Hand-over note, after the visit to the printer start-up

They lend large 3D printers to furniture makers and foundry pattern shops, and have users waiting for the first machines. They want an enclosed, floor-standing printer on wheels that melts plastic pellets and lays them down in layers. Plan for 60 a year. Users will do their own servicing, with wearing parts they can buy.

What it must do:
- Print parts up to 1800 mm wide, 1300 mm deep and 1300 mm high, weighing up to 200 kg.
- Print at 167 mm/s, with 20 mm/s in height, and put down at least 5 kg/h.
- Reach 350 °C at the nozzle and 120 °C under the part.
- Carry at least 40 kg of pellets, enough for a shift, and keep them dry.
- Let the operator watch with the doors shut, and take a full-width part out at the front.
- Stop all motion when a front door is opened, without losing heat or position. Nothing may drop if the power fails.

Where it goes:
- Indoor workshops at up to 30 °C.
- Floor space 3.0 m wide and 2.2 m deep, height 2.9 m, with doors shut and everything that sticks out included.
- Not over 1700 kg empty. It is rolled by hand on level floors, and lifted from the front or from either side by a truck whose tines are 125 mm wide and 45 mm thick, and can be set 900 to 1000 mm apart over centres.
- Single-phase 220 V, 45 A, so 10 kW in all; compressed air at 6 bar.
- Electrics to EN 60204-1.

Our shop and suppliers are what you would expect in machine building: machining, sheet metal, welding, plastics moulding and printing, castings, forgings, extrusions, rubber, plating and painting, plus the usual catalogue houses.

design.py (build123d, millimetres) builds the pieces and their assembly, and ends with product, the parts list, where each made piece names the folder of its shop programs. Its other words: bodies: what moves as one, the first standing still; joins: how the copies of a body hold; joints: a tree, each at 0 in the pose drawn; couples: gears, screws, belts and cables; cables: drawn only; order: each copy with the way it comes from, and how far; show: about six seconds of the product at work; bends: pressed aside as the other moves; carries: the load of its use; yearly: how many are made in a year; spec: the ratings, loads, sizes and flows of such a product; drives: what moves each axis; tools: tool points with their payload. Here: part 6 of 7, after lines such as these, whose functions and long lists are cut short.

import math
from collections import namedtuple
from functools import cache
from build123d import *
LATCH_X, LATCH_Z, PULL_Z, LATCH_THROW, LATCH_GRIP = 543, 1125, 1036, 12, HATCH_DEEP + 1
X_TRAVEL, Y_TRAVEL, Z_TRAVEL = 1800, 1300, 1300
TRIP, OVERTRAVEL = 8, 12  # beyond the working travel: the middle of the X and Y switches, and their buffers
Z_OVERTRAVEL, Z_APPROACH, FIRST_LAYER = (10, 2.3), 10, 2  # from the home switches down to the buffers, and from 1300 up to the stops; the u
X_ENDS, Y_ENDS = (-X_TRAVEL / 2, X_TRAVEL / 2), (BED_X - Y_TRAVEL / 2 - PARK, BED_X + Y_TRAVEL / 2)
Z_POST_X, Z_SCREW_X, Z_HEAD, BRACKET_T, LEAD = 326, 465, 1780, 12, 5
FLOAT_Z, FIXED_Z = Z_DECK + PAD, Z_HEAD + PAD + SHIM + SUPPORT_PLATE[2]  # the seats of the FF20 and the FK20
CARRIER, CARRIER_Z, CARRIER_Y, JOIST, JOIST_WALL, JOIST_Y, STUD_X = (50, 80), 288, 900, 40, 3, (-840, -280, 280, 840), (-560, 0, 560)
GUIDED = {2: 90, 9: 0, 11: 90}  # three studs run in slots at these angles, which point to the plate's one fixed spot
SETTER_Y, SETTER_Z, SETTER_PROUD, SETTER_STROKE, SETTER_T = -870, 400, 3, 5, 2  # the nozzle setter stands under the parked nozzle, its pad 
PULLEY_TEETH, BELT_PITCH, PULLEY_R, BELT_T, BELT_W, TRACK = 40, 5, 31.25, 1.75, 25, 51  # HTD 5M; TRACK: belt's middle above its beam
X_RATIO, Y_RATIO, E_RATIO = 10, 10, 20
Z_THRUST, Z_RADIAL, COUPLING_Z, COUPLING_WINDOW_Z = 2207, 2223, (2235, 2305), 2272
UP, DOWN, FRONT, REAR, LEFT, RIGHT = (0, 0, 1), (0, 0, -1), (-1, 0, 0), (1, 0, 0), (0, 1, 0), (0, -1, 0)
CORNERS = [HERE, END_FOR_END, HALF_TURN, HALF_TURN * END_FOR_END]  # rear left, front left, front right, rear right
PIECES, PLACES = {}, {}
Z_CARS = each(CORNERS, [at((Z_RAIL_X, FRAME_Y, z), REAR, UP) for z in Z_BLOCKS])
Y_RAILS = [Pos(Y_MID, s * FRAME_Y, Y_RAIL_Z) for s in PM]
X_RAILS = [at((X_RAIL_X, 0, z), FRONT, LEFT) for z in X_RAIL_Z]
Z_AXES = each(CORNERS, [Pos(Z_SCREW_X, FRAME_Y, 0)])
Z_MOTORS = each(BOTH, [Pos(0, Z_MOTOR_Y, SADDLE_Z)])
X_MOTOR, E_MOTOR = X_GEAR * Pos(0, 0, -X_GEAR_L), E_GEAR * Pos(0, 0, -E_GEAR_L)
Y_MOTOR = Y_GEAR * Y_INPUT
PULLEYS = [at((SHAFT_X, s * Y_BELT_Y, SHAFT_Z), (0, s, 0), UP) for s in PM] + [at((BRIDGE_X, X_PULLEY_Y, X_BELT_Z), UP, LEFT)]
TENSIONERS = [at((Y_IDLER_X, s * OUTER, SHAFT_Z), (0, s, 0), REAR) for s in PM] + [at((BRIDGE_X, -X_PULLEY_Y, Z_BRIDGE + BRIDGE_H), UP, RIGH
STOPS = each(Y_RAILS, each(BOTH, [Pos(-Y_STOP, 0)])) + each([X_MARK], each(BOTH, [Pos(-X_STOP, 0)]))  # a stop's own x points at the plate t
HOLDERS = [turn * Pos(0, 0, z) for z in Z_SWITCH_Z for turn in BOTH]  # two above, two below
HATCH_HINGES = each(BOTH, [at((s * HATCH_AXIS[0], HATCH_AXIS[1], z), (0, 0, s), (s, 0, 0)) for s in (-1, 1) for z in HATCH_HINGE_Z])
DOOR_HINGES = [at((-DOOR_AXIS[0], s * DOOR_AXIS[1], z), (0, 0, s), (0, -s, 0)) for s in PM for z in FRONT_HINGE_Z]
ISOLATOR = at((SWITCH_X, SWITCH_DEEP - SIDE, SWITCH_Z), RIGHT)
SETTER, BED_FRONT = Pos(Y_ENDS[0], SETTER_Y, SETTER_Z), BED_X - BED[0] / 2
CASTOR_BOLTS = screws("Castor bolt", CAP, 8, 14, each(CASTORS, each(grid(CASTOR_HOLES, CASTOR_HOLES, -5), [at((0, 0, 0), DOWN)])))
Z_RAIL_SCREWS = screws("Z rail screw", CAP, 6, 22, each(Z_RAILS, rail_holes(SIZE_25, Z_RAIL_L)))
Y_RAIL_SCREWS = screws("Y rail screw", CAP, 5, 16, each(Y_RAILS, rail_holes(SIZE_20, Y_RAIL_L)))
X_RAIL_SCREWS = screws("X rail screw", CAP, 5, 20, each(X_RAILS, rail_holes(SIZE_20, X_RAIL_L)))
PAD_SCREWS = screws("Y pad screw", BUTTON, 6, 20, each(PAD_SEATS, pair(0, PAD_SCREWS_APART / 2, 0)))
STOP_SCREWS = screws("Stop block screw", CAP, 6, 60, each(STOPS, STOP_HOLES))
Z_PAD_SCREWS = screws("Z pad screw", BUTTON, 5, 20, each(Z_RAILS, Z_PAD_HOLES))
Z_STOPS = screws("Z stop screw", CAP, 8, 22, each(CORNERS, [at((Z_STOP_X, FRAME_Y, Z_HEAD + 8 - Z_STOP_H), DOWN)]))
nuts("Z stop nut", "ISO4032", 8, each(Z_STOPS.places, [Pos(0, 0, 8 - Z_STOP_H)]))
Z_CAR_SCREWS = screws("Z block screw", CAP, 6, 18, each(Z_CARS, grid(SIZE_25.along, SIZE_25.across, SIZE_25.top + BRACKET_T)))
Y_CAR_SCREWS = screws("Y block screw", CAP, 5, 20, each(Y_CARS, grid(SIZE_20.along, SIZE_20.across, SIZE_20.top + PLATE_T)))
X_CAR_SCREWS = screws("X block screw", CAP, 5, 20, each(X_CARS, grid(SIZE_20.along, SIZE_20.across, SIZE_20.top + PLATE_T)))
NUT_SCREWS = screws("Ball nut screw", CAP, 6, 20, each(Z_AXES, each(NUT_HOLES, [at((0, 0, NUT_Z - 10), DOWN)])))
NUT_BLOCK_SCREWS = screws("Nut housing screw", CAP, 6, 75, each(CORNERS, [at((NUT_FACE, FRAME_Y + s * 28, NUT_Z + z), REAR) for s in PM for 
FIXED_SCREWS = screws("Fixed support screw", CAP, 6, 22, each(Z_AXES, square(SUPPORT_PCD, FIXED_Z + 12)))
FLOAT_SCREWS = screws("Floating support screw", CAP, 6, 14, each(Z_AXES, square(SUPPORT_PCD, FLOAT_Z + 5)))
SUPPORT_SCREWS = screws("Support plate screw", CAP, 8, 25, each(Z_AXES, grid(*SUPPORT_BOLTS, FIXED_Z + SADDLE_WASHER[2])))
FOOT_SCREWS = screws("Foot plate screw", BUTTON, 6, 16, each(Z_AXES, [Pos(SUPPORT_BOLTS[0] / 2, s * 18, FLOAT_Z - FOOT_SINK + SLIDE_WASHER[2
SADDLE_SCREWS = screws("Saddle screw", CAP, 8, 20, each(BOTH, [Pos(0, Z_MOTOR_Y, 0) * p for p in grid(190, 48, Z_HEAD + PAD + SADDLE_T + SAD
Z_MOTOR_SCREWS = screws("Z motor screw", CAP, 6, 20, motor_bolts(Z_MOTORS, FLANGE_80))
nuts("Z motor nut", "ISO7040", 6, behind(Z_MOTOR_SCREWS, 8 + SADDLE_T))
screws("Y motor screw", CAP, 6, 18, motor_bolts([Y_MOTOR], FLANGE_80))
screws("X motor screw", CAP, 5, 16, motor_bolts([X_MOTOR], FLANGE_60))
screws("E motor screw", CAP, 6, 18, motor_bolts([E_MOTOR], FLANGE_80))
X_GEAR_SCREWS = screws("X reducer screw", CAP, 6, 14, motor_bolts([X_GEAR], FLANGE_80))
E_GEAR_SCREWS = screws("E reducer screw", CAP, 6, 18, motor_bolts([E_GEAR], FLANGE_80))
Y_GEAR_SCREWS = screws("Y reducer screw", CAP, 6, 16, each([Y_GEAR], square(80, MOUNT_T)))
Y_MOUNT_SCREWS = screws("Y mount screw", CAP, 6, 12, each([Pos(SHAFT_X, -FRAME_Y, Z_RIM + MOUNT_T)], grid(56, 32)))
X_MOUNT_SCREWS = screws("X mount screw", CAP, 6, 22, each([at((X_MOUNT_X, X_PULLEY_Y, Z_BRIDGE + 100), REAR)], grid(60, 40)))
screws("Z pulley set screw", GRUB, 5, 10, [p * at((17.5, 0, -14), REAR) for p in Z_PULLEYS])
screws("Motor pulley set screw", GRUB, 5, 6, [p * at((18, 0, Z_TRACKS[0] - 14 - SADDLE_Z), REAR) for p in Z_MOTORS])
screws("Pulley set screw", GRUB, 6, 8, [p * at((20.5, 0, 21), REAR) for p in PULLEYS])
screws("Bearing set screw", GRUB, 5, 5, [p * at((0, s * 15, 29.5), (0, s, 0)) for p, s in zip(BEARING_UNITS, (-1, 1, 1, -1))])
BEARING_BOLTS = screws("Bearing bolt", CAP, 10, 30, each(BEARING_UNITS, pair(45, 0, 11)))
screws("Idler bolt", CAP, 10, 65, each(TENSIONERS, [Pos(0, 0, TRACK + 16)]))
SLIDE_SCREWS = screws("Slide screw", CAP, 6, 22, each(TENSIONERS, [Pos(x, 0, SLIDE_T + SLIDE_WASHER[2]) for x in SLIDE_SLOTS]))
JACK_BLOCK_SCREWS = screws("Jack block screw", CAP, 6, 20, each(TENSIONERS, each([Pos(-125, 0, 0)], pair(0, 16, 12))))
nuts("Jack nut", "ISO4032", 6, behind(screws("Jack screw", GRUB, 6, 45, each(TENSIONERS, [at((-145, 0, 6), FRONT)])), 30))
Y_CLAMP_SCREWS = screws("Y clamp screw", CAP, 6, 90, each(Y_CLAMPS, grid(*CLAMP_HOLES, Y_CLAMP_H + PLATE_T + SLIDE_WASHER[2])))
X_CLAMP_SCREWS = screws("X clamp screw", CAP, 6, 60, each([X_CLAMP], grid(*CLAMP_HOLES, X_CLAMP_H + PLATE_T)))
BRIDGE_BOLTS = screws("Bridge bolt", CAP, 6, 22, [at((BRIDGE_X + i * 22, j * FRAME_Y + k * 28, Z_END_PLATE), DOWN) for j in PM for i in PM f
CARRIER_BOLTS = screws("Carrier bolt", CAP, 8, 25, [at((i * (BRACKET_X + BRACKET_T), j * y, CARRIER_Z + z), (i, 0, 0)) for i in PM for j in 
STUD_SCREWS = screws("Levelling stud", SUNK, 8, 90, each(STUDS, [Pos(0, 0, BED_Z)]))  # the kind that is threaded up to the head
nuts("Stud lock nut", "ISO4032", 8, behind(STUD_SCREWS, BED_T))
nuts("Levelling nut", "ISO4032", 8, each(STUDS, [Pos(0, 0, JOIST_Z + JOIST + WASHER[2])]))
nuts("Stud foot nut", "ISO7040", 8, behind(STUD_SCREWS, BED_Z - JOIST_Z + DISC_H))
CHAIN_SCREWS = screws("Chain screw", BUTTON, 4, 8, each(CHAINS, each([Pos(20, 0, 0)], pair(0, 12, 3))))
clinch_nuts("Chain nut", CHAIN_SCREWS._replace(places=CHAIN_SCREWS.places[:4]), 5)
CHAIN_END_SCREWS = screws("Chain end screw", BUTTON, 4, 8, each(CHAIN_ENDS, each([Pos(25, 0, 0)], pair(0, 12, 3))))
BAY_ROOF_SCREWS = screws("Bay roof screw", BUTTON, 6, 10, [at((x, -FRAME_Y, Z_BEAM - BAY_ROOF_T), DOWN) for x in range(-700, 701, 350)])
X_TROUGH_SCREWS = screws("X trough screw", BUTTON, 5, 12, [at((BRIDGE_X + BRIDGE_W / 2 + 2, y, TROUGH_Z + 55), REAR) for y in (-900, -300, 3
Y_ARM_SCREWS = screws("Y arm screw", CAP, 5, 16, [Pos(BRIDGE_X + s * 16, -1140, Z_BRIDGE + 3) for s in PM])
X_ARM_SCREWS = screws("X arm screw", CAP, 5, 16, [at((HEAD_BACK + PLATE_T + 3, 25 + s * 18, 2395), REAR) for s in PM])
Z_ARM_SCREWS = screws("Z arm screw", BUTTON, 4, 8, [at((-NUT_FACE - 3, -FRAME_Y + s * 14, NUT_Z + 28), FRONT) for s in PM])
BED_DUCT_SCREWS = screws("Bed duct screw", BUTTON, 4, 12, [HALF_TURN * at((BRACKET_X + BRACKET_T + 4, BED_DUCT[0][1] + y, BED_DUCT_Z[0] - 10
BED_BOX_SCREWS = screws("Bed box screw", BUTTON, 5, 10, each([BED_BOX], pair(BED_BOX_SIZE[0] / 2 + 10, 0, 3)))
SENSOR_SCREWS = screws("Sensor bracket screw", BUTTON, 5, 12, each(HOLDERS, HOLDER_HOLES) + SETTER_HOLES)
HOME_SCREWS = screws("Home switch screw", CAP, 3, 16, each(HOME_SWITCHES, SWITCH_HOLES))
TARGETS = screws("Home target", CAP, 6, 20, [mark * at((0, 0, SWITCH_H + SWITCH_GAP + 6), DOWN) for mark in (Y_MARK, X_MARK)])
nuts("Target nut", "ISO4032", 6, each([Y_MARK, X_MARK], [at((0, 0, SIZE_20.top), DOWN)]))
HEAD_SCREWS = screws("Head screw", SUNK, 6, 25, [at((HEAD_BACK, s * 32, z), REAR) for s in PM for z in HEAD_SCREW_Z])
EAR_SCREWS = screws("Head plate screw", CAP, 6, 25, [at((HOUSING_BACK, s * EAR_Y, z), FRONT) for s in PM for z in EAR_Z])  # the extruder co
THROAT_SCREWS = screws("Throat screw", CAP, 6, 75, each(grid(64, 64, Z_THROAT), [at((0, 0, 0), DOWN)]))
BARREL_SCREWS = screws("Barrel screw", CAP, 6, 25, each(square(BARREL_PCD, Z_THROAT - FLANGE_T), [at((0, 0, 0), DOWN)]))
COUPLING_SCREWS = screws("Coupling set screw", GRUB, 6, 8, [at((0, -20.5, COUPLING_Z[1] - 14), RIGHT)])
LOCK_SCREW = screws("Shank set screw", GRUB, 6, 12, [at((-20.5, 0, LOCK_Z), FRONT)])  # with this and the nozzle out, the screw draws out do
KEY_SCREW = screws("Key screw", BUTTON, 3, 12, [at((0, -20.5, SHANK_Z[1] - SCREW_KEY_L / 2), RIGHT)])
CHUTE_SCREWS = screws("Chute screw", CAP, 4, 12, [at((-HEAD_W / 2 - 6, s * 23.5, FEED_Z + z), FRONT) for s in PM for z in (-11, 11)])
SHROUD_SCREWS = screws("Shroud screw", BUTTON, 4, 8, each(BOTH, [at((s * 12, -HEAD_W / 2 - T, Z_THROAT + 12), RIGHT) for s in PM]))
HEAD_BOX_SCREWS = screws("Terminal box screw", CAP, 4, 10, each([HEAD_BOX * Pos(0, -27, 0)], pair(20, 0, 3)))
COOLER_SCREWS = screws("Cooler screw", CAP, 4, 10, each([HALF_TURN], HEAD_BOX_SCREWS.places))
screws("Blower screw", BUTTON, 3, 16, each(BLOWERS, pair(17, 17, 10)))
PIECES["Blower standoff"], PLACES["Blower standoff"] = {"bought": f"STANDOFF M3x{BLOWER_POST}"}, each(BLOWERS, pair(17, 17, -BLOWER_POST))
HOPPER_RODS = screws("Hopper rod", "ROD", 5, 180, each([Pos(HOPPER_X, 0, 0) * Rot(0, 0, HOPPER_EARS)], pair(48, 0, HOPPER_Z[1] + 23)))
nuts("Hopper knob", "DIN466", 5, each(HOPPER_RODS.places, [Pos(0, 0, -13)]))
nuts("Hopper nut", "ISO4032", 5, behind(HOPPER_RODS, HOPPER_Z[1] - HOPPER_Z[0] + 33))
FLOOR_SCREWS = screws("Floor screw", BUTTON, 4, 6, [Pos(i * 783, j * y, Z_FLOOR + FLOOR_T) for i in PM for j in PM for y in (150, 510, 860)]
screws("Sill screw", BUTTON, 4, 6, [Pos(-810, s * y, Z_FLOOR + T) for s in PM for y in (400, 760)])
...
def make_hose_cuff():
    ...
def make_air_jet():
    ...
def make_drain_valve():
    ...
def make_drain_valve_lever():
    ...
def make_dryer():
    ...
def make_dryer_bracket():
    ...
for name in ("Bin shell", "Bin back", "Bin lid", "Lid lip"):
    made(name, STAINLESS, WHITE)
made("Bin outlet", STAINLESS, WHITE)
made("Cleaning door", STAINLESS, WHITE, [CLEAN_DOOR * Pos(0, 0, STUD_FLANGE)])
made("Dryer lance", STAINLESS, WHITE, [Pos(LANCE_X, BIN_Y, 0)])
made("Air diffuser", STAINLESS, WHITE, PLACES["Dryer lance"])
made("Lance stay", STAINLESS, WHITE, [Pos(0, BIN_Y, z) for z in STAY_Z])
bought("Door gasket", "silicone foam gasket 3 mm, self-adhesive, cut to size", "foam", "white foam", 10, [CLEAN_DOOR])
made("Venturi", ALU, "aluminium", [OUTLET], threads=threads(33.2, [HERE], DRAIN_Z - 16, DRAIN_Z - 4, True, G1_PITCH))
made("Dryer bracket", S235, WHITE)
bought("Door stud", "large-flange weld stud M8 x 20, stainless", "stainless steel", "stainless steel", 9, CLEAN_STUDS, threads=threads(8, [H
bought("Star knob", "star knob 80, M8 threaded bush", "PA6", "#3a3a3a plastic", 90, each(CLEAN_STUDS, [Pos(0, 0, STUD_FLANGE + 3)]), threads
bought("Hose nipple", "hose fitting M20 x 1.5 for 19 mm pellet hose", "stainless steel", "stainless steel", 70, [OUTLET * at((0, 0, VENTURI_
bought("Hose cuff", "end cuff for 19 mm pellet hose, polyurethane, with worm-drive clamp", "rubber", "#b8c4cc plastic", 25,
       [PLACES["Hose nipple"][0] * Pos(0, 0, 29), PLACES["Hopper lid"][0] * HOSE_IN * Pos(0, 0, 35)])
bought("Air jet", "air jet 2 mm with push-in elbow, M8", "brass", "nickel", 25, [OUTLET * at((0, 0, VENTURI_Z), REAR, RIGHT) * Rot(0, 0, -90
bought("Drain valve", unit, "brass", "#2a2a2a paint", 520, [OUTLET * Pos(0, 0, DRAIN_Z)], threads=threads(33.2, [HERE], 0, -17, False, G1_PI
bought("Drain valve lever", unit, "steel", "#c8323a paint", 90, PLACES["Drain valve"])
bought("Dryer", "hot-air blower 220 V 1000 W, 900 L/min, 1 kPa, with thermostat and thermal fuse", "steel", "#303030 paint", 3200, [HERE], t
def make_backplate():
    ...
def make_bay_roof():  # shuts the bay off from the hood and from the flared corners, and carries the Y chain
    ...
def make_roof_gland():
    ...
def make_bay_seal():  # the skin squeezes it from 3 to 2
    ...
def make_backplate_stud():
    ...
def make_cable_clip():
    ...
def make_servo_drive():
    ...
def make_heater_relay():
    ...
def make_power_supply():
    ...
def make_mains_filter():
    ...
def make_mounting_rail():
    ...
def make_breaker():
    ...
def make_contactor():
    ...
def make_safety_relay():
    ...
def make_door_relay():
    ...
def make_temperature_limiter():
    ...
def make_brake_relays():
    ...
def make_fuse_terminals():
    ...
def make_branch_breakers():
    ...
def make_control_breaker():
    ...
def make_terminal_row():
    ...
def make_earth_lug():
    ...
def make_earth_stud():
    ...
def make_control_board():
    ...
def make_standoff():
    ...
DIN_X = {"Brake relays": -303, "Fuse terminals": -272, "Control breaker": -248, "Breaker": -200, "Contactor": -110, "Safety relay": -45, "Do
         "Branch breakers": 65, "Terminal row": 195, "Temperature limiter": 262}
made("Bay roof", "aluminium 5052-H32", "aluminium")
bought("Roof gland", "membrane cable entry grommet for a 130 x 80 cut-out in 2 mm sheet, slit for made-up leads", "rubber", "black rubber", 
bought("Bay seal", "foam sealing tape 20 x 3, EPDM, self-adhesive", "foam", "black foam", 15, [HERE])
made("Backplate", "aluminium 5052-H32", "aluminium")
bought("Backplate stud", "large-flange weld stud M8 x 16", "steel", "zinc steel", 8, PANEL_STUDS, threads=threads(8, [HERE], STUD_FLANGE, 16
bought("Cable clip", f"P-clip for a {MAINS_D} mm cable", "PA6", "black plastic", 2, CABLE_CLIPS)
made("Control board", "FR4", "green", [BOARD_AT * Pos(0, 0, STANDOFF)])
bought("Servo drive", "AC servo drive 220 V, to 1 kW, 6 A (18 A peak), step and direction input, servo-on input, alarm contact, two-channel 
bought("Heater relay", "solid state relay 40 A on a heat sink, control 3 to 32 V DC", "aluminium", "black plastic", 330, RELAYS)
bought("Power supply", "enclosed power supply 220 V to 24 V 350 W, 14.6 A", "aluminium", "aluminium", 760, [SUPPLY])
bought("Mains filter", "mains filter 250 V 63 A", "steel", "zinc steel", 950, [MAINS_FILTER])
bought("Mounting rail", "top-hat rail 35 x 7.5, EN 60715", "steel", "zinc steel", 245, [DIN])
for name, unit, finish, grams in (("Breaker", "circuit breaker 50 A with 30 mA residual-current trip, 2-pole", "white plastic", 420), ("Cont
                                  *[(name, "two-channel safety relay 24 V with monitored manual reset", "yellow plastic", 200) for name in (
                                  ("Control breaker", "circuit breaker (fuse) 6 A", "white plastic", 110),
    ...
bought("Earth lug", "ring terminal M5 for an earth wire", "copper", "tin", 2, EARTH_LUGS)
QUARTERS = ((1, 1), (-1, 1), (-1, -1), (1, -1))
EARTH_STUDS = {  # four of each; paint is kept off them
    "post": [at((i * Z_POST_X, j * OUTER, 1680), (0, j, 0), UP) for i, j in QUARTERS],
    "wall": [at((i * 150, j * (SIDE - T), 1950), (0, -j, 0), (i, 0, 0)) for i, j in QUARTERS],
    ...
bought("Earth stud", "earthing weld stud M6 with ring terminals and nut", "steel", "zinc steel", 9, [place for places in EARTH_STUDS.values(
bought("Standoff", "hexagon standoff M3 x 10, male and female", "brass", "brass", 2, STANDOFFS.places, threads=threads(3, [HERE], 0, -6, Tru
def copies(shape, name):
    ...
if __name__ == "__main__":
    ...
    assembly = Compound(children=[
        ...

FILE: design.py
        *copies(make_nozzle_setter(), "Nozzle setter"),  # Nozzle setter
        *copies(make_nozzle_setter_pad(), "Nozzle setter pad"),  # Nozzle setter pad
        *copies(make_nozzle_setter_nut(), "Nozzle setter nut"),  # Nozzle setter nut
        *copies(make_bed_duct(), "Bed duct"),  # Bed duct
        *copies(make_bed_terminal_box(), "Bed terminal box"),  # Bed terminal box
        *copies(make_cross_shaft(), "Cross shaft"),  # Cross shaft
        *copies(make_y_drive_mount(), "Y drive mount"),  # Y drive mount
        *copies(make_x_drive_mount(), "X drive mount"),  # X drive mount
        *copies(make_x_mount_packer(), "X mount packer"),  # X mount packer
        *copies(make_y_chain_arm(), "Y chain arm"),  # Y chain arm
        *copies(make_x_chain_arm(), "X chain arm"),  # X chain arm
        *copies(make_nut_plate(), "Nut plate"),  # Nut plate
        *copies(make_idler_slide(), "Idler slide"),  # Idler slide
        *copies(make_slide_washer(), "Slide washer"),  # Slide washer
        *copies(make_jack_block(), "Jack block"),  # Jack block
        *copies(make_y_clamp_block(), "Y clamp block"),  # Y clamp block
        *copies(make_x_clamp_block(), "X clamp block"),  # X clamp block
        *copies(make_bridge(), "Bridge"),  # Bridge
        *copies(make_bridge_grommet(), "Bridge grommet"),  # Bridge grommet
        *copies(make_bridge_end_plate(), "Bridge end plate"),  # Bridge end plate
        *copies(make_carriage_plate(), "Carriage plate"),  # Carriage plate
        *copies(make_stop_block(), "Stop block"),  # Stop block
        *copies(make_x_trough(), "X trough"),  # X trough
        *copies(make_dowel(6, 16), "Dowel"),  # Dowel
        *copies(make_nozzle(), "Nozzle"),  # Nozzle
        *copies(make_barrel(), "Barrel"),  # Barrel
        *copies(make_rupture_plug(), "Rupture plug"),  # Rupture plug
        *copies(make_thrust_collar(), "Thrust collar"),  # Thrust collar
        *copies(make_head_plate(), "Head plate"),  # Head plate
        *copies(make_extruder_screw(), "Extruder screw"),  # Extruder screw
        *copies(make_coupling(), "Coupling"),  # Coupling
        *copies(make_feed_throat(), "Feed throat"),  # Feed throat
        *copies(make_bearing_housing(), "Bearing housing"),  # Bearing housing
        *copies(make_shroud_half(), "Shroud half"),  # Shroud half
        *copies(make_feed_chute(), "Feed chute"),  # Feed chute
        *copies(make_hopper_tube(), "Hopper tube"),  # Hopper tube
        *copies(make_hopper_lid(), "Hopper lid"),  # Hopper lid
        *copies(make_screw_key(), "Screw key"),  # Screw key
        *copies(make_screw_seal(), "Screw seal"),  # Screw seal
        *copies(make_thrust_housing_washer(), "Thrust housing washer"),  # Thrust housing washer
        *copies(make_thrust_shaft_washer(), "Thrust shaft washer"),  # Thrust shaft washer
        *copies(make_screw_bearing_inner(), "Screw bearing inner"),  # Screw bearing inner
        *copies(make_screw_bearing_outer(), "Screw bearing outer"),  # Screw bearing outer
        *copies(make_band_heater(), "Band heater"),  # Band heater
        *copies(make_nozzle_heater(), "Nozzle heater"),  # Nozzle heater
        *copies(make_heater_jacket(), "Heater jacket"),  # Heater jacket
        *copies(make_nozzle_jacket(), "Nozzle jacket"),  # Nozzle jacket
        *copies(make_thermal_cutout(), "Thermal cutout"),  # Thermal cutout
        *copies(make_throat_cooler(), "Throat cooler"),  # Throat cooler
        *copies(make_lead_grommet(), "Lead grommet"),  # Lead grommet
        *copies(make_thermocouple(), "Thermocouple"),  # Thermocouple
        *copies(make_part_blower(), "Part blower"),  # Part blower
        *copies(make_head_terminal_box(), "Head terminal box"),  # Head terminal box
        *copies(make_level_sensor(), "Level sensor"),  # Level sensor
        *copies(make_level_sensor_nut(), "Level sensor nut"),  # Level sensor nut
        *copies(make_castor(), "Castor"),  # Castor
        *copies(make_door_hinge(), "Door hinge"),  # Door hinge
        *copies(make_door_hinge_pin(), "Door hinge pin"),  # Door hinge pin
        *copies(make_side_hinge(), "Side hinge"),  # Side hinge
        *copies(make_side_hinge_pin(), "Side hinge pin"),  # Side hinge pin
        *copies(make_latch(), "Latch"),  # Latch
        *copies(make_latch_bolt(), "Latch bolt"),  # Latch bolt
        *copies(make_door_catch(), "Door catch"),  # Door catch
        *copies(make_top_catch(), "Top catch"),  # Top catch
        *copies(make_filter_fan(), "Filter fan"),  # Filter fan
        *copies(make_outlet_filter(), "Outlet filter"),  # Outlet filter
        *copies(make_hood_fan(), "Hood fan"),  # Hood fan
        *copies(make_fan_guard(), "Fan guard"),  # Fan guard
        *copies(make_isolator(), "Isolator"),  # Isolator
        *copies(make_isolator_knob(), "Isolator knob"),  # Isolator knob
        *copies(make_grommet(), "Grommet"),  # Grommet
        *copies(make_hose_grommet(), "Hose grommet"),  # Hose grommet
        *copies(make_floor_grommet(), "Floor grommet"),  # Floor grommet
        *copies(make_catch_grommet(), "Catch grommet"),  # Catch grommet
        *copies(make_cord_grip(), "Cord grip"),  # Cord grip
        *copies(make_filter_regulator(), "Filter regulator"),  # Filter regulator
        *copies(make_gauge_dial(), "Gauge dial"),  # Gauge dial
        *copies(make_air_valve(), "Air valve"),  # Air valve
        *copies(make_air_inlet(), "Air inlet"),  # Air inlet
        *copies(make_air_inlet_nut(), "Air inlet nut"),  # Air inlet nut
        *copies(make_console_arm(), "Console arm"),  # Console arm
        *copies(make_touchscreen(), "Touchscreen"),  # Touchscreen
        *copies(make_data_socket(), "Data socket"),  # Data socket
        *copies(make_display(), "Display"),  # Display
        *copies(make_power_button(), "Power button"),  # Power button
        *copies(make_power_button_nut(), "Power button nut"),  # Power button nut
        *copies(make_stop_button(), "Stop button"),  # Stop button
        *copies(make_stop_button_head(), "Stop button head"),  # Stop button head
        *copies(make_stop_button_nut(), "Stop button nut"),  # Stop button nut
        *copies(make_status_strip(), "Status strip"),  # Status strip
        *copies(make_bin_shell(), "Bin shell"),  # Bin shell
        *copies(make_bin_back(), "Bin back"),  # Bin back
        *copies(make_bin_lid(), "Bin lid"),  # Bin lid
        *copies(make_lid_lip(), "Lid lip"),  # Lid lip
        *copies(make_bin_outlet(), "Bin outlet"),  # Bin outlet
        *copies(make_cleaning_door(), "Cleaning door"),  # Cleaning door
        *copies(make_dryer_lance(), "Dryer lance"),  # Dryer lance
        *copies(make_air_diffuser(), "Air diffuser"),  # Air diffuser
        *copies(make_lance_stay(), "Lance stay"),  # Lance stay
        *copies(make_door_gasket(), "Door gasket"),  # Door gasket
        *copies(make_venturi(), "Venturi"),  # Venturi
        *copies(make_dryer_bracket(), "Dryer bracket"),  # Dryer bracket
        *copies(make_door_stud(), "Door stud"),  # Door stud
        *copies(make_star_knob(), "Star knob"),  # Star knob
        *copies(make_hose_nipple(), "Hose nipple"),  # Hose nipple
        *copies(make_hose_cuff(), "Hose cuff"),  # Hose cuff
        *copies(make_air_jet(), "Air jet"),  # Air jet
        *copies(make_drain_valve(), "Drain valve"),  # Drain valve
        *copies(make_drain_valve_lever(), "Drain valve lever"),  # Drain valve lever
        *copies(make_dryer(), "Dryer"),  # Dryer
        *copies(make_backplate(), "Backplate"),  # Backplate
        *copies(make_bay_roof(), "Bay roof"),  # Bay roof
        *copies(make_roof_gland(), "Roof gland"),  # Roof gland
        *copies(make_bay_seal(), "Bay seal"),  # Bay seal
        *copies(make_backplate_stud(), "Backplate stud"),  # Backplate stud
        *copies(make_cable_clip(), "Cable clip"),  # Cable clip
        *copies(make_control_board(), "Control board"),  # Control board
        *copies(make_servo_drive(), "Servo drive"),  # Servo drive
        *copies(make_heater_relay(), "Heater relay"),  # Heater relay
        *copies(make_power_supply(), "Power supply"),  # Power supply
        *copies(make_mains_filter(), "Mains filter"),  # Mains filter
        *copies(make_mounting_rail(), "Mounting rail"),  # Mounting rail
        *copies(make_breaker(), "Breaker"),  # Breaker
        *copies(make_contactor(), "Contactor"),  # Contactor
        *copies(make_safety_relay(), "Safety relay"),  # Safety relay
        *copies(make_door_relay(), "Door relay"),  # Door relay
        *copies(make_brake_relays(), "Brake relays"),  # Brake relays
        *copies(make_fuse_terminals(), "Fuse terminals"),  # Fuse terminals
        *copies(make_temperature_limiter(), "Temperature limiter"),  # Temperature limiter
        *copies(make_control_breaker(), "Control breaker"),  # Control breaker
        *copies(make_branch_breakers(), "Branch breakers"),  # Branch breakers
        *copies(make_terminal_row(), "Terminal row"),  # Terminal row
        *copies(make_earth_lug(), "Earth lug"),  # Earth lug
        *copies(make_earth_stud(), "Earth stud"),  # Earth stud
        *copies(make_standoff(), "Standoff"),  # Standoff
    ])

# ======================================================================== the product
def named(name, *numbers):
    return [f"{name}-{k}" for k in numbers or range(1, len(PLACES[name]) + 1)]


def every(*names):
    return [copy for name in names for copy in named(name)]


def nth(k, *names):
    return [f"{name}-{k}" for name in names]


def spot(place, x=0, y=0, z=0):
    return [round(v, 3) for v in (place * Pos(x, y, z)).position]


def heading(place, way):
    return [round(b - a, 3) for a, b in zip(spot(place), spot(place, *way))]


def span(first, count):
    return range(first, first + count)


def earth_stud(kind, quarter):
    return 4 * list(EARTH_STUDS).index(kind) + quarter


# ---- What moves as one
HATCHES = {"right fore": ("Fore side door", 1, 3), "right aft": ("Aft side door", 1, 4), "left aft": ("Fore side door", 2, 1), "left fore": ("Aft side door", 2, 2)}  # piece, copy, quarter
TENSIONER = lambda k: nth(k, "Idler slide", "Idler axle", "Idler bolt", "Jack block", "Jack screw", "Jack nut") \
    + [copy for name in ("Slide washer", "Slide screw", "Jack block screw") for copy in named(name, 2 * k - 1, 2 * k)]
CLAMP_WASHERS, FOOT_WASHERS, SUPPORT_WASHERS = span(7, 8), span(15, 8), span(9, 16)  # of the slide washers, and of the saddle washers
BODIES = {
    "frame": ["Base beam-1"],
    "bridge": every("Y block", "Y block screw", "Bridge end plate", "Bridge", "Bridge grommet", "Bridge bolt", "Dowel", "X rail", "X rail screw", "X drive mount", "X mount packer", "X mount screw",
                    "X reducer", "X reducer screw", "X motor", "X motor screw", "X belt", "Y clamp block", "Y clamp screw", "X trough", "X trough screw", "X chain",
                    "Y chain arm", "Y arm screw", "Y chain end")
    + named("Buffer", 5, 6) + named("Stop block", 5, 6) + named("Stop block screw", *span(9, 4)) + named("Home switch", 4, 8) + named("Home switch screw", 7, 8, 15, 16)
    + TENSIONER(3) + named("Slide washer", *CLAMP_WASHERS) + named("Belt clamp plate", 1, 2) + named("Chain screw", 3, 4) + named("Chain nut", 3, 4)
    + named("Chain end screw", 1, 2) + nth(1, "Home target", "Target nut"),
    "head": every("Carriage plate", "X block", "X block screw", "X clamp block", "X clamp screw", "X chain arm", "X arm screw", "X chain end", "Head screw", "Bearing housing",
                  THRUST[0], "Screw bearing outer", "Screw seal", "E reducer", "E reducer screw", "E motor", "E motor screw", "Feed throat", "Throat screw",
                  "Head plate", "Head plate screw", "Rupture plug", "Nozzle heater",
                  "Barrel", "Barrel screw", "Nozzle", "Band heater", "Thermocouple", "Shroud half", "Shroud screw", "Part blower", "Blower screw", "Feed chute",
                  "Chute screw", "Hopper tube", "Hopper lid", "Hopper rod", "Hopper nut", "Hopper knob", "Level sensor", "Level sensor nut", "Head terminal box", "Terminal box screw",
                  "Heater jacket", "Nozzle jacket", "Thermal cutout", "Throat cooler", "Cooler screw", "Blower standoff", "Lead grommet")
    + named("Belt clamp plate", 3) + named("Chain end screw", 3, 4) + nth(2, "Home target", "Target nut", "Earth lug", "Earth screw", "Hose cuff"),
    "screw": every("Extruder screw", "Screw key", "Key screw", "Coupling", "Coupling set screw", "Shank set screw", "Thrust collar", "E reducer output", THRUST[1], "Screw bearing inner"),
    "bed": every("Bed plate", "Z block", "Z block screw", "Z bracket", "Nut housing", "Nut housing screw", "Ball nut", "Ball nut screw", "Carrier beam", "Carrier pad", "Carrier bolt",
                 "Bed joist", "Bed apron", "Heater mat", "Levelling stud", "Stud lock nut", "Levelling nut", "Bed washer", "Bed spring", "Stud foot nut", "Bed chain arm", "Z arm screw", "Bed chain end",
                 "Carrier shim", "Stud guide", "Build sheet", "Bed duct", "Bed duct screw", "Bed terminal box", "Bed box screw", "Setter bracket", "Nozzle setter", "Nozzle setter nut")
    + named("Sensor bracket screw", 9, 10) + named("Chain end screw", 5, 6) + nth(3, "Earth lug", "Earth screw"),
    "cross shaft": every("Cross shaft", "Shaft key", "Y reducer output", "Flange bearing ring", "Bearing set screw") + named("Drive pulley", 1, 2) + named("Pulley set screw", 1, 2),
    "X pulley": ["X reducer output-1"] + nth(3, "Drive pulley", "Pulley set screw"),
    **{f"{axis} rotor": every(f"{axis} motor shaft", f"{axis} reducer input") for axis in "XYE"},
    **{f"idler {k}": named("Idler", k) for k in (1, 2, 3)},
    **{f"Z screw {k}": nth(k, "Ball screw", "Fixed support sleeve", "Floating support ring", "Z pulley", "Z pulley set screw") for k in (1, 2, 3, 4)},
    **{f"Z rotor {k}": nth(k, "Z motor shaft", "Z motor pulley", "Motor pulley set screw") for k in (1, 2)},
    "left door": ["Left door-1", "Pane-1", "Handle-1"] + named("Handle screw", 1, 2) + named("Setting block", 1, 2) + named("Door hinge pin", 1, 2, 3) + named("Earth stud", earth_stud("end", 2)),
    "right door": ["Right door-1", "Pane-2", "Handle-2"] + named("Handle screw", 3, 4) + named("Setting block", 3, 4) + named("Door hinge pin", 4, 5, 6) + named("Earth stud", earth_stud("end", 3)),
    **{f"{hatch} door": [f"{door}-{copy}", f"Latch-{k}"] + named("Latch screw", 2 * k - 1, 2 * k) + named("Side hinge pin", *span(3 * k - 2, 3)) + named("Earth stud", earth_stud("hatch", quarter))
       for k, (hatch, (door, copy, quarter)) in enumerate(HATCHES.items(), 1)},
    **{f"{hatch} bolt": named("Latch bolt", k) for k, hatch in enumerate(HATCHES, 1)},
    "isolator": ["Isolator knob-1"], "stop": ["Stop button head-1"], "setter": ["Nozzle setter pad-1"], "drain": ["Drain valve lever-1"],
}

# ---- Joins. The frame and the bed carrier are MIG-welded, the skins and the bin TIG-welded in short runs and ground flush.
POSTS, Y_BEAMS = ["Corner post-1", "Corner post-2", "Chain post-1", "Bin post-1"], ["Left Y beam-1", "Right Y beam-1"]
PILLARS = ["Left rear pillar-1", "Left front pillar-1", "Console pillar-1", "Bin pillar-1"]
SKINS = ["Left rear skin-1", "Left front skin-1", "Right front skin-1", "Right rear skin-1"]
UPRIGHTS = (named("Upright rib", 1, 2, 3), named("Upright rib", 4, 5, 6))
ENDS = ["Left rear panel-1", "Left door-1", "Right door-1", "Right rear panel-1"]
LINERS = ["End liner-1", "Niche liner-1", "End liner-2", "Hose liner-1"]
Z_POSTS = ["Z switch post-1", "Z post-1", "Z switch post-2", "Z post-2"]
SEAMS = []
for k, end, side in ((1, 1, 1), (2, 2, 1), (3, 2, 2), (4, 1, 2)):
    SEAMS += [(POSTS[k - 1], [f"Base beam-{end}", f"Castor plate-{k}", Y_BEAMS[side - 1], *nth(side, "Side beam", "Z head plate", "Bay floor")]),
              (f"Base beam-{end}", nth(k, "Castor plate")), (f"Fork pocket-{2 * end - side % 2}", nth(end, "Base beam", "Fork channel")),
              (f"Side beam-{side}", [Z_POSTS[k - 1], f"Fork channel-{end}"]), (f"Bay floor-{side}", nth(end, "Fork channel")),
              (Z_POSTS[k - 1], [f"Z head plate-{side}"]), (Y_BEAMS[side - 1], [f"Tie beam-{end}", f"Hood bracket-{k}"]),
              (PILLARS[k - 1], [SKINS[k - 1], f"Flare cheek-{k}"]),
              *[(host, named("Earth stud", earth_stud(kind, k))) for kind, host in (("post", Z_POSTS[k - 1]), ("wall", SKINS[k - 1]), ("tie", f"Tie beam-{end}"), ("end", ENDS[k - 1]), ("liner", LINERS[k - 1]))],
              (f"Carrier beam-{end}", named("Bed joist", 2 * side - 1, 2 * side) + [f"Carrier pad-{2 * end - side % 2}"]), (f"Bed apron-{end}", named("Bed joist", 2 * side - 1, 2 * side))]
for k, panel in enumerate(("Left rear panel-1", "Right rear panel-1")):
    rows = (3 * k + 1, 3 * k + 2, 3 * k + 3)
    SEAMS += [(panel, UPRIGHTS[k]), (UPRIGHTS[k][0], named("Inner rib", *rows)), (UPRIGHTS[k][1], named("Inner rib", *rows) + named("Outer rib", *rows)), (UPRIGHTS[k][2], named("Outer rib", *rows)),
              (f"Hood end-{k + 1}", nth(k + 1, "Hood recess")), (f"Hood side-{k + 1}", nth(k + 1, "Inset ledge")), (f"Roof panel-{k + 1}", named("Roof rib", 2 * k + 1, 2 * k + 2)),
              (f"Fork roof-{k + 1}", nth(k + 1, "Fork channel") + named("Floor joist")), (f"Base beam-{k + 1}", named("Floor joist")), (f"Cross duct-{k + 1}", nth(k + 1, "Side beam", "Bay floor")),
              (f"Liner stay-{k + 1}", nth(k + 1, "Side beam", "Z head plate")),
              (("Left door-1", "Right door-1")[k], named("Door hinge pin", *rows)), (Z_POSTS[k + 2], named("Backplate stud", *span(4 - 3 * k, 3)))]
for k, (door, copy, quarter) in enumerate(HATCHES.values(), 1):
    rows = span(3 * k - 2, 3)
    SEAMS += [(f"{door}-{copy}", named("Side hinge pin", *rows) + named("Earth stud", earth_stud("hatch", quarter))), (SKINS[quarter - 1], named("Side hinge", *rows) + nth(k, "Door stop"))]
SEAMS += [*[(f"Bed joist-{(stud + 2) // len(STUD_X)}", named("Stud guide", k)) for k, stud in enumerate(GUIDED, 1)], ("Bin lid-1", ["Lid lip-1"]), ("Cross duct-1", ["Cross duct-2"]),
          ("Right front skin-1", ["Isolator box-1"]), ("Right rear skin-1", every("Air box", "Inlet box")),
          ("Front fascia-1", every("Left fascia cheek", "Right fascia cheek")), ("Niche liner-1", every("Niche", "Column cover")), ("Niche-1", named("Niche shelf")), ("Middle liner-1", ["Tool rack-1"]),
          ("Bin shell-1", every("Bin back", "Bin outlet", "Door stud", "Lance stay")), ("Bin back-1", named("Lance stay")), ("Dryer lance-1", every("Lance stay", "Air diffuser"))]
JOINS = [[a, b, "weld"] for a, others in SEAMS for b in others]
JOINS += [[copy, door, "glue"] for k, door in enumerate(ENDS[1:3], 1) for copy in named("Pane", k) + named("Setting block", 2 * k - 1, 2 * k)]
JOINS += [["Status strip-1", "Front fascia-1", "glue"], ["Door gasket-1", "Bin shell-1", "glue"], ["Bin lid-1", "Bin shell-1", "rests"], ["Screw seal-1", "Bearing housing-1", "press"],
          ["Hose cuff-1", "Hose nipple-1", "clamp"], ["Hose cuff-2", "Hopper lid-1", "clamp"], ["Nozzle heater-1", "Nozzle-1", "clamp"], ["Build sheet-1", "Bed plate-1", "glue"]]
JOINS += [[jacket, half, "tie"] for jacket, half in zip(2 * named("Heater jacket"), named("Band heater"))] + [["Nozzle jacket-1", "Nozzle heater-1", "tie"]]
JOINS += [[brush, liner, "glue"] for brush, end in zip(every("Fore slot brush", "Aft slot brush"), LINERS[2:]) for liner in (end, "Middle liner-2")] + [["Bay seal-1", "Bay roof-1", "glue"]]
SNAPPED = {"Grommet": 2 * ["Air box-1"] + ["Console pillar-1"] + 2 * ["Right rear panel-1"] + 2 * ["Hose liner-1"], "Catch grommet": named("Floor panel"), "Hose grommet": ["Right rear panel-1", "Hose liner-1"],
           "Floor grommet": named("Bay floor"), "Roof gland": 2 * ["Bay roof-1"], "Bridge grommet": 2 * ["Bridge-1"], "Lead grommet": ["Shroud half-1"], "Data socket": 2 * ["Console arm-1"], "Cord grip": ["Right rear skin-1"]}
CLINCHED = {"Seam nut": 4 * [SKINS[2]] + 4 * [SKINS[0]], "Hood nut": 3 * ["Hood end-2"] + 4 * ["Hood side-2"] + 3 * ["Hood end-1"] + 4 * ["Hood side-1"],
            "Inset nut": 3 * ["Blue inset-1"] + 3 * ["Blue inset-2"], "Top catch nut": 2 * ["Front fascia-1"],
            "Roof nut": [host for a, b in ((2, 1), (1, 2)) for host in 3 * named("Hood recess", a) + 3 * named("Hood recess", b) + 4 * named("Blue inset", a)],
            "Bin nut": 2 * ["Right rear panel-1"], "Skin nut": 2 * (3 * ["Bay floor-1"] + 3 * ["Bay floor-2"]), "Hood bracket nut": named("Hood bracket"),
            "Chain nut": 2 * ["Bay roof-1"] + 2 * ["X trough-1"], "Blower standoff": 4 * ["Shroud half-1"] + 4 * ["Shroud half-2"]}
JOINS += [[copy, host, how] for how, held in (("snap", SNAPPED), ("press", CLINCHED)) for name, hosts in held.items() for copy, host in zip(named(name), hosts)]
JOINS += [[mat, "Bed plate-1", "glue"] for mat in named("Heater mat")] + [[heater, "Barrel-1", "clamp"] for heater in named("Band heater")]
JOINS += [[f"{device}-1", "Mounting rail-1", "clamp"] for device in DIN_X] + [[dowel, f"Bridge end plate-{1 + k // 2}", "press"] for k, dowel in enumerate(named("Dowel"))]
JOINS += [nth(k, "Floating support ring", "Ball screw") + ["press"] for k in (1, 2, 3, 4)]  # against the screw's shoulder
JOINS += [["Y reducer output-1", "Cross shaft-1", "clamp"]]
JOINS += [every(f"{axis} motor shaft", f"{axis} reducer input") + ["clamp"] for axis in "XYE"]


# ---- Joints and drives
def joint(name, kind, on, moves, place, axis=UP, travel=None, **more):
    return {"name": name, "type": kind, "on": on, "moves": moves, "at": spot(place), "axis": heading(place, axis), **({"range": travel} if travel else {}), **more}


def spindle(body, on, place, axis=UP):
    return joint(body, "hinge", on, body, place, axis)


JOINTS = [  # the three slides' ranges run from stop to stop; the controller keeps to the working travel
    joint("Y", "slide", "frame", "bridge", Y_RAILS[1], REAR, [Y_ENDS[0] - OVERTRAVEL, Y_ENDS[1] + OVERTRAVEL]),
    joint("X", "slide", "bridge", "head", X_RAILS[0], REAR, [X_ENDS[0] - OVERTRAVEL, X_ENDS[1] + OVERTRAVEL]),
    joint("Z", "slide", "frame", "bed", Z_CARS[0], REAR, [-Z_OVERTRAVEL[0], Z_TRAVEL + Z_OVERTRAVEL[1]]),
    joint("E", "hinge", "head", "screw", Pos(0, 0, Z_RADIAL)),  # forward feeds; a short turn back stops the ooze
    spindle("E rotor", "head", E_MOTOR, DOWN), spindle("X pulley", "bridge", PULLEYS[2], DOWN), spindle("X rotor", "bridge", X_MOTOR), spindle("idler 3", "bridge", TENSIONERS[2] * Pos(0, 0, TRACK), DOWN),
    spindle("cross shaft", "frame", PULLEYS[0]), spindle("Y rotor", "frame", Y_MOTOR),
    spindle("idler 1", "frame", TENSIONERS[0] * Pos(0, 0, TRACK)), spindle("idler 2", "frame", TENSIONERS[1] * Pos(0, 0, TRACK), DOWN),
    *[spindle(f"Z screw {k + 1}", "frame", axis * Pos(0, 0, FIXED_Z)) for k, axis in enumerate(Z_AXES)],
    *[spindle(f"Z rotor {k + 1}", "frame", motor) for k, motor in enumerate(Z_MOTORS)],
    # The doors swing by hand; shut, the front ones are held by their magnetic catches and the side ones by their bolts
    *[joint(door, "hinge", "frame", door, hinge, DOWN, [0, 90], holds_by="hand") for door, hinge in (("left door", DOOR_HINGES[1]), ("right door", DOOR_HINGES[4]))],
    *[joint(f"{end} bolt", "slide", f"{end} door", f"{end} bolt", place, RIGHT, [0, LATCH_THROW]) for end, place in zip(HATCHES, PLACES["Latch bolt"])],
    *[joint(f"{end} door", "hinge", "frame", f"{end} door", hinge, DOWN, [0, 90], holds_by="hand", after={f"{end} bolt": LATCH_THROW}) for end, hinge in zip(HATCHES, HATCH_HINGES[1::3])],
    joint("isolator", "hinge", "frame", "isolator", ISOLATOR, UP, [0, 90]),  # off at 0
    joint("stop", "slide", "frame", "stop", PLACES["Stop button"][0], DOWN, [0, 4]),
    joint("setter", "slide", "bed", "setter", SETTER, DOWN, [0, SETTER_STROKE]),
    joint("drain", "hinge", "frame", "drain", PLACES["Drain valve"][0] * Pos(0, 0, -44), REAR, [0, 90]),  # open at 0; shut before the bin is filled
]
PER_MM = 360 / (PULLEY_TEETH * BELT_PITCH)
COUPLES = [
    {"follows": "X pulley", "drive": "X", "ratio": PER_MM, "between": ["Drive pulley-3", "Belt clamp plate-3"], "belt": "X belt-1"},
    {"follows": "cross shaft", "drive": "Y", "ratio": PER_MM, "between": ["Drive pulley-2", "Belt clamp plate-2"], "belt": "Y belt-2"},
    *[{"follows": f"idler {k}", "drive": drive, "between": nth(k, "Idler", "Drive pulley"), "belt": belt}
      for k, drive, belt in ((1, "cross shaft", "Y belt-1"), (2, "cross shaft", "Y belt-2"), (3, "X pulley", "X belt-1"))],
    *[{"follows": f"{axis} rotor", "drive": drive, "ratio": ratio, "between": every(f"{axis} reducer input", f"{axis} reducer output"), "unit": True}
      for axis, drive, ratio in (("X", "X pulley", X_RATIO), ("Y", "cross shaft", Y_RATIO), ("E", "E", E_RATIO))],
    *[{"follows": f"Z screw {k}", "drive": "Z", "ratio": -360 / LEAD, "between": nth(k, "Ball screw", "Ball nut"), "unit": True} for k in (1, 2, 3, 4)],
    *[{"follows": f"Z rotor {m}", "drive": f"Z screw {k}", "between": [f"Z motor pulley-{m}", f"Z pulley-{k}"], "belt": f"Z belt-{k}"} for m, k in ((1, 1), (1, 2), (2, 3), (2, 4))],
]
DRIVEN = [  # motor torque x gearing x 0.95 a stage, 0.9 in the ball screws; Z counts both of its motors, and names one
    # The Z drives' torque limit is set to 5 kN, a third over the loaded bed's weight.
    {"joint": "X", "by": ["X motor-1", "X motor shaft-1"], "rated": 380, "peak": 1100, "speed": 167},
    {"joint": "Y", "by": ["Y motor-1", "Y motor shaft-1"], "rated": 710, "peak": 2100, "speed": 167},
    {"joint": "Z", "by": ["Z motor-1", "Z motor shaft-1"], "rated": 10200, "peak": 30000, "speed": 20, "brake": True},
    {"joint": "E", "by": ["E motor-1", "E motor shaft-1"], "rated": 57, "peak": 110, "speed": 900},
]


# ---- Order of assembly
def fit(*names, way=UP, travel=200, only=(), path=None, **more):
    """One step for each copy (for the parts of a unit together); way and path are in the first piece's own directions."""
    places = PLACES[names[0]]
    return [{"put": nth(k, *names), **({"path": [heading(places[k - 1], move) for move in path]} if path else {"from": heading(places[k - 1], way), "travel": travel}), **more}
            for k in only or range(1, len(places) + 1)]


def drive(*names, only=(), travel=None, **more):
    """Screws and nuts go in along their axes, those of one direction in one step."""
    steps = []
    for name in names:
        ways, size = {}, PIECES[name]["bought"].partition("x")[2]
        for k in only or range(1, len(PLACES[name]) + 1):
            ways.setdefault(tuple(heading(PLACES[name][k - 1], UP)), []).append(f"{name}-{k}")
        steps += [{"put": put, "from": list(way), "travel": travel or float(size or 20) + 10, **more} for way, put in ways.items()]
    return steps


def group(name, steps, way=None, travel=300, path=None):
    return [{"group": name, "steps": steps}, {"put": [f"@{name}"], **({"path": path} if path else {"from": list(way), "travel": travel})}]


def guides(axis, travel):
    """Rails with their carriages; these are pushed aside for the screws that they cover."""
    steps, count = [], len(PLACES[f"{axis} rail screw"]) // len(PLACES[f"{axis} rail"])
    for k, place in enumerate(PLACES[f"{axis} rail"]):
        cars, holes = named(f"{axis} block", 2 * k + 1, 2 * k + 2), range(k * count + 1, (k + 1) * count + 1)
        under = [n for n in holes if any((PLACES[f"{axis} rail screw"][n - 1].position - car.position).length < 55 for car in PLACES[f"{axis} block"][2 * k:2 * k + 2])]
        steps += [{"put": [f"{axis} rail-{k + 1}", *cars], "from": heading(place, UP), "travel": travel}, *drive(f"{axis} rail screw", only=[n for n in holes if n not in under]),
                  *drive(f"{axis} rail screw", only=under, aside={car: heading(place, (400, 0, 0)) for car in cars})]
    return steps


def tensioner(*ks):
    both = [n for k in ks for n in (2 * k - 1, 2 * k)]
    return fit("Idler slide", only=ks) + fit("Slide washer", only=both) + drive("Slide screw", only=both) + fit("Idler axle", "Idler", only=ks) + drive("Idler bolt", only=ks) \
        + [step for k in ks for step in group(f"jack {k}", fit("Jack block", only=[k]) + drive("Jack screw", "Jack nut", only=[k]), heading(TENSIONERS[k - 1], UP))] + drive("Jack block screw", only=both)


def home_target(k):
    return drive("Home target", only=[k]) + fit("Target nut", way=DOWN, travel=30, only=[k])


def stops(*ks):
    return [step for k in ks for step in group(f"stop {k}", fit("Stop block", only=[k]) + fit("Buffer", only=[k], travel=30), heading(STOPS[k - 1], UP), 100)] \
        + drive("Stop block screw", only=[n for k in ks for n in (2 * k - 1, 2 * k)])


def switches(*ks):
    return fit("Home switch", only=ks, travel=60) + drive("Home switch screw", only=[n for k in ks for n in (2 * k - 1, 2 * k)])


def servo_steps(axis):
    return fit(f"{axis} motor", f"{axis} motor shaft", way=DOWN, travel=60) + drive(f"{axis} motor screw")


def reducer_steps(axis):
    return fit(f"{axis} reducer", f"{axis} reducer input", f"{axis} reducer output", way=DOWN, travel=90) + fit(f"{axis} reducer screw", travel=22)


def wound(name):
    return [{"put": [copy], "in_place": "wound"} for copy in named(name)]


def singly(*names, **how):
    return [step for name in names for step in fit(name, **how)]


def clinch(host):
    """The self-clinching nuts of one sheet."""
    return [step for name, hosts in CLINCHED.items() if host in hosts for step in drive(name, only=[k for k, h in enumerate(hosts, 1) if h == host], travel=6)]


def earth(kind, *quarters):
    return fit("Earth stud", only=[earth_stud(kind, k) for k in quarters or (1, 2, 3, 4)], travel=40)


ORDER = singly("Fork channel", "Fork pocket", "Fork roof") + [{"put": [plate], "from": UP, "travel": 200} for plate in named("Castor plate")]
ORDER += singly("Base beam", "Side beam", "Floor joist", "Bay floor") + fit("Cross duct", way=DOWN, travel=100)
ORDER += singly("Corner post", "Chain post", "Bin post", "Z switch post", "Z post", "Liner stay")
ORDER += singly("Z head plate", "Left Y beam", "Right Y beam", "Tie beam", "Hood bracket", travel=250)
ORDER += [step for host in every("Bay floor", "Hood bracket") for step in clinch(host)] + earth("post") + earth("tie") + fit("Backplate stud")
ORDER += fit("Castor", way=DOWN) + drive("Castor bolt") + fit("Floor panel", travel=120) + drive("Floor screw") + singly("Floor grommet", "Catch grommet")

ORDER += singly("Z pad shim", "Z rail pad") + drive("Z pad screw") + guides("Z", 200)
for k, place in enumerate(Z_STOPS.places, 1):
    ORDER += group(f"Z stop {k}", drive("Z stop screw", only=[k]) + fit("Z stop nut", way=DOWN, travel=30, only=[k]), heading(place, UP), 40)
for k, corner in enumerate(CORNERS, 1):
    ORDER += group(f"foot {k}", fit("Z foot plate", only=[k]) + fit("Z buffer", travel=30, only=[k]), heading(corner, REAR), 150)
ORDER += fit("Support shim", travel=30)
for k, corner in enumerate(CORNERS, 1):
    ORDER += group(f"Z screw {k}", fit("Ball screw", "Ball nut", only=[k]) + fit("Nut housing", travel=1600, only=[k]) + drive("Ball nut screw", only=span(6 * k - 5, 6))
                   + fit("Floating support", "Floating support ring", way=DOWN, travel=40, only=[k])  # pressed on at the bench, by its inner ring
                   + group(f"fixed support {k}", fit("Support plate", only=[k]) + fit("Fixed support", "Fixed support sleeve", only=[k]) + drive("Fixed support screw", only=span(4 * k - 3, 4)), UP),
                   path=[[0, 0, 32], [0, 300 if k < 3 else -300, 0]])
ORDER += drive("Floating support screw", travel=40) + fit("Z bracket", way=RIGHT, travel=300) + drive("Z block screw", travel=120) + drive("Nut housing screw")
ORDER += fit("Saddle washer", travel=30, only=SUPPORT_WASHERS) + fit("Slide washer", travel=30, only=FOOT_WASHERS) + drive("Support plate screw", "Foot plate screw")
for k, switch in enumerate((1, 2, 5, 6), 1):
    ORDER += group(f"Z switch {k}", fit("Switch holder", only=[k]) + switches(switch), heading(HOLDERS[k - 1], LEFT), 100)
ORDER += drive("Sensor bracket screw", only=span(1, 8))
for k in (1, 2):
    ORDER += group(f"Z drive {k}", fit("Motor saddle", only=[k]) + fit("Z motor", "Z motor shaft", way=DOWN, travel=80, only=[k]) + drive("Z motor screw", "Z motor nut", only=span(4 * k - 3, 4))
                   + fit("Z motor pulley", only=[k]) + drive("Motor pulley set screw", only=[k], travel=100), (LEFT, RIGHT)[k - 1])
ORDER += fit("Saddle washer", travel=30, only=span(1, 8)) + drive("Saddle screw") + fit("Z pulley", travel=60) + drive("Z pulley set screw", travel=60) + wound("Z belt")
ORDER += fit("Bed chain", way=LEFT) + drive("Chain screw", only=(5, 6), travel=60)
ORDER += group("bed chain end", fit("Bed chain arm") + fit("Bed chain end", way=DOWN, travel=60) + drive("Chain end screw", only=(5, 6)), UP) + drive("Z arm screw") + fit("Bed duct", path=[(0, 0, 100), (0, -400, 0)]) + drive("Bed duct screw")

NICHE = fit("Niche", way=LEFT) + fit("Niche shelf", way=RIGHT) + fit("Column cover", way=RIGHT)
for k, (liner, (_, side)) in enumerate(zip(LINERS, QUARTERS), 1):
    ORDER += group(f"liner {k}", [{"put": [liner]}] + earth("liner", k) + (NICHE if k == 2 else []), path=[[0, -80 * side, 0], [0, 0, 2000]])
LINER_PATH = [(0, -80, 0), (0, 0, 2000)]
ORDER += group("left liner", fit("Middle liner", only=[1]) + fit("Tool rack", way=RIGHT), path=LINER_PATH) + fit("Middle liner", only=[2], path=LINER_PATH) + fit("Upper liner", path=LINER_PATH)
ORDER += drive("Liner screw", "Liner post screw") + [{"put": [brush], "from": LEFT, "travel": 300} for brush in every("Fore slot brush", "Aft slot brush")]
ORDER += fit("Grommet", only=(6, 7)) + fit("Hose grommet", only=[2])
ORDER += group("bed carrier", fit("Carrier beam") + fit("Carrier pad", way=REAR) + fit("Bed joist") + fit("Bed apron", way=FRONT) + fit("Stud guide")
               + fit("Bed terminal box") + drive("Bed box screw"), UP, 2000)
ORDER += [{"put": [shim], "from": DOWN, "travel": 90} for shim in named("Carrier shim")]
ORDER += [step for k in range(1, len(CARRIER_BOLTS.places), 2) for step in drive("Carrier bolt", only=span(k, 2))] + fit("Bed washer")
ORDER += group("bed", fit("Bed plate") + fit("Heater mat", way=DOWN) + drive("Levelling stud") + drive("Stud lock nut", travel=90) + fit("Levelling nut", way=DOWN, travel=70)
               + fit("Earth lug", only=[3]) + drive("Earth screw", only=[3]), UP, 2000) + fit("Bed spring", travel=130) + drive("Stud foot nut", travel=130) + fit("Build sheet")
ORDER += group("setter", fit("Setter bracket") + fit("Nozzle setter", "Nozzle setter pad", travel=60) + fit("Nozzle setter nut", way=DOWN, travel=30), FRONT, 60) + drive("Sensor bracket screw", only=(9, 10))

ORDER += singly("Y pad shim", "Left Y pad", "Right Y pad") + drive("Y pad screw") + guides("Y", 200) + switches(3, 7) + stops(1, 2, 3, 4)
ORDER += fit("Nut plate", way=FRONT, travel=300) + fit("Flange bearing", "Flange bearing ring") + drive("Bearing bolt") + fit("Cross shaft", way=RIGHT, travel=2500) + drive("Bearing set screw", travel=40)
ORDER += fit("Shaft key", only=(2, 3)) + fit("Drive pulley", only=(1, 2)) + drive("Pulley set screw", only=(1, 2), travel=60) + fit("Shaft key", only=[1])
ORDER += group("Y drive", fit("Y drive mount") + reducer_steps("Y") + servo_steps("Y"), RIGHT) + drive("Y mount screw") + tensioner(1, 2)
ORDER += group("bay roof", fit("Bay roof") + clinch("Bay roof-1") + fit("Roof gland") + fit("Bay seal", way=RIGHT), RIGHT) + drive("Bay roof screw") + fit("Y chain") + drive("Chain screw", only=(1, 2))
ORDER += group("bridge", fit("Bridge end plate") + drive("Dowel") + fit("Bridge") + drive("Bridge bolt") + group("Y target", home_target(1), DOWN, 40) + guides("X", 200)
               + fit("Bridge grommet", travel=30) + switches(4, 8) + fit("X mount packer", way=REAR)
               + group("X drive", fit("X drive mount") + reducer_steps("X") + servo_steps("X") + fit("Drive pulley", way=DOWN, travel=60, only=[3]) + drive("Pulley set screw", only=[3], travel=60), UP)
               + drive("X mount screw") + tensioner(3) + group("X trough", fit("X trough") + clinch("X trough-1"), REAR) + drive("X trough screw") + fit("X chain", travel=400) + drive("Chain screw", only=(3, 4)), UP)
ORDER += fit("Y block screw", travel=30) + stops(5, 6) + fit("Y clamp block", way=REAR, travel=300) + fit("Belt clamp plate", way=REAR, travel=300, only=(1, 2)) + fit("Slide washer", travel=30, only=CLAMP_WASHERS) + drive("Y clamp screw") + wound("Y belt")
ORDER += group("Y chain end", fit("Y chain arm") + fit("Y chain end", way=DOWN, travel=60) + drive("Chain end screw", only=(1, 2)), UP) + drive("Y arm screw")

HEAD = fit("Bearing housing") + fit(*THRUST, way=DOWN) + fit("Thrust collar", way=DOWN) + fit("Screw seal", way=DOWN) + fit("Screw bearing outer", "Screw bearing inner")
HEAD += group("coupling", fit("Coupling") + fit("Screw key", way=REAR) + drive("Key screw"), UP) + fit("Extruder screw", way=DOWN) + reducer_steps("E")
HEAD += drive("Coupling set screw", "Shank set screw", travel=50) + servo_steps("E")
HEAD += fit("Feed throat", way=DOWN, travel=450) + drive("Throat screw") + fit("Barrel", way=DOWN, travel=400)
HEAD += [{"put": [screw], "path": [[0, 0, -35], [2 * x, 2 * y, 0]]} for screw, (x, y, _) in zip(named("Barrel screw"), map(spot, BARREL_SCREWS.places))]  # in from the side, above the boss
HEAD += fit("Band heater", way=RIGHT, travel=80) + wound("Heater jacket")
HEAD += singly("Thermocouple", "Thermal cutout", "Rupture plug") + singly("Nozzle", "Nozzle heater", "Nozzle jacket", way=DOWN)
for k, way in ((1, RIGHT), (2, LEFT)):
    HEAD += group(f"shroud {k}", fit("Shroud half", only=[k]) + clinch(f"Shroud half-{k}"), way)
HEAD += drive("Shroud screw") + singly("Lead grommet", "Part blower") + drive("Blower screw") + fit("Earth lug", only=[2]) + drive("Earth screw", only=[2])
HEAD += fit("Feed chute", way=FRONT) + drive("Chute screw") + fit("Hopper tube")
HEAD += group("hopper lid", fit("Hopper lid") + fit("Level sensor") + fit("Level sensor nut", way=DOWN), UP) + drive("Hopper rod", "Hopper nut", "Hopper knob") + fit("Hose cuff", only=[2])
HEAD += fit("Head plate", way=REAR) + drive("Head screw") + singly("Head terminal box", "Throat cooler") + drive("Terminal box screw", "Cooler screw")
CARRIAGE = fit("Carriage plate") + group("X target", home_target(2), REAR, 40) + fit("X clamp block", way=DOWN) + fit("Belt clamp plate", way=DOWN, only=[3]) + drive("X clamp screw")
ORDER += group("carriage", CARRIAGE, FRONT) + drive("X block screw") + wound("X belt") + group("head", HEAD, FRONT) + drive("Head plate screw")
ORDER += group("X chain end", fit("X chain arm") + fit("X chain end", way=DOWN, travel=60) + drive("Chain end screw", only=(3, 4)), UP) + drive("X arm screw")

ORDER += group("backplate", fit("Backplate") + singly("Servo drive", "Heater relay", "Power supply", "Mains filter", "Mounting rail", "Standoff", "Control board", "Cable clip")
               + drive("Switchgear screw", "Mounting rail screw", "Board screw", "Cable clip screw") + singly(*DIN_X, way=REAR, travel=700) + fit("Earth lug", only=[1]) + drive("Earth screw", only=[1]), RIGHT)
ORDER += drive("Backplate nut")

ORDER += fit("Sill", way=REAR) + drive("Sill screw") + fit("Door catch") + drive("Catch screw") + fit("Rear fascia", way=REAR)
ORDER += group("front fascia", fit("Front fascia") + singly("Left fascia cheek", "Right fascia cheek", way=FRONT) + fit("Status strip", way=DOWN, travel=60) + clinch("Front fascia-1"),
               path=[[0, 0, -5], [-300, 0, 0]])
ORDER += fit("Top catch") + drive("Top catch screw")
for k, (side, door) in enumerate((("Left", "Left door"), ("Right", "Right door"))):
    rows = span(3 * k + 1, 3)
    ribs = [{"put": [rib], "from": FRONT, "travel": 100} for rib in UPRIGHTS[k]] + singly("Inner rib", "Outer rib", way=FRONT, travel=100, only=rows)
    extras = fit("Dryer bracket", way=REAR) + drive("Dryer bracket screw", "Dryer bracket nut") + fit("Grommet", only=(4, 5)) + fit("Hose grommet", only=[1]) + clinch(ENDS[3]) if k else []
    ORDER += group(f"{side} rear panel", fit(f"{side} rear panel") + ribs + earth("end", 1 + 3 * k) + extras, REAR)
    ORDER += group(door, fit(door) + fit("Door hinge", "Door hinge pin", way=LEFT, only=rows) + earth("end", 2 + k) + fit("Setting block", way=REAR, only=(2 * k + 1, 2 * k + 2))
                   + fit("Pane", way=REAR, only=[k + 1]) + fit("Handle", way=REAR, only=[k + 1]) + drive("Handle screw", only=(2 * k + 1, 2 * k + 2)), FRONT)
ORDER += drive("Rear panel screw", "Soffit screw", "Hinge screw")


def wall(k):
    """A half of a side with its corner and its door."""
    end = (REAR, FRONT, FRONT, REAR)[k - 1]
    n, (door, copy, _) = next((n, hatch) for n, hatch in enumerate(HATCHES.values(), 1) if hatch[2] == k)
    return [{"put": [SKINS[k - 1]]}, *clinch(SKINS[k - 1]), {"put": [PILLARS[k - 1]], "from": end, "travel": 300}, {"put": [f"Flare cheek-{k}"], "from": UP, "travel": 200},
            *fit("Door stop", way=LEFT, travel=100, only=[n]), *fit(door, way=RIGHT, only=[copy]), *fit("Side hinge", "Side hinge pin", way=LEFT, only=span(3 * n - 2, 3)),
            *earth("wall", k), *earth("hatch", k), *fit("Latch", "Latch bolt", only=[n]), *drive("Latch screw", only=(2 * n - 1, 2 * n))]


FORE = wall(3) + fit("Isolator box", way=LEFT) + singly("Filter fan", "Outlet filter") + drive("Vent screw")
FORE += fit("Isolator", "Isolator knob") + drive("Fitting screw", only=span(1, 4)) + fit("Stop button", "Stop button head") + fit("Stop button nut", way=DOWN, travel=60) + fit("Grommet", only=[3])
FORE += group("console", fit("Console arm") + fit("Touchscreen", "Display") + drive("Screen screw", travel=60) + fit("Power button") + fit("Power button nut", way=DOWN, travel=60)
              + fit("Data socket", travel=40), FRONT) + drive("Console screw")
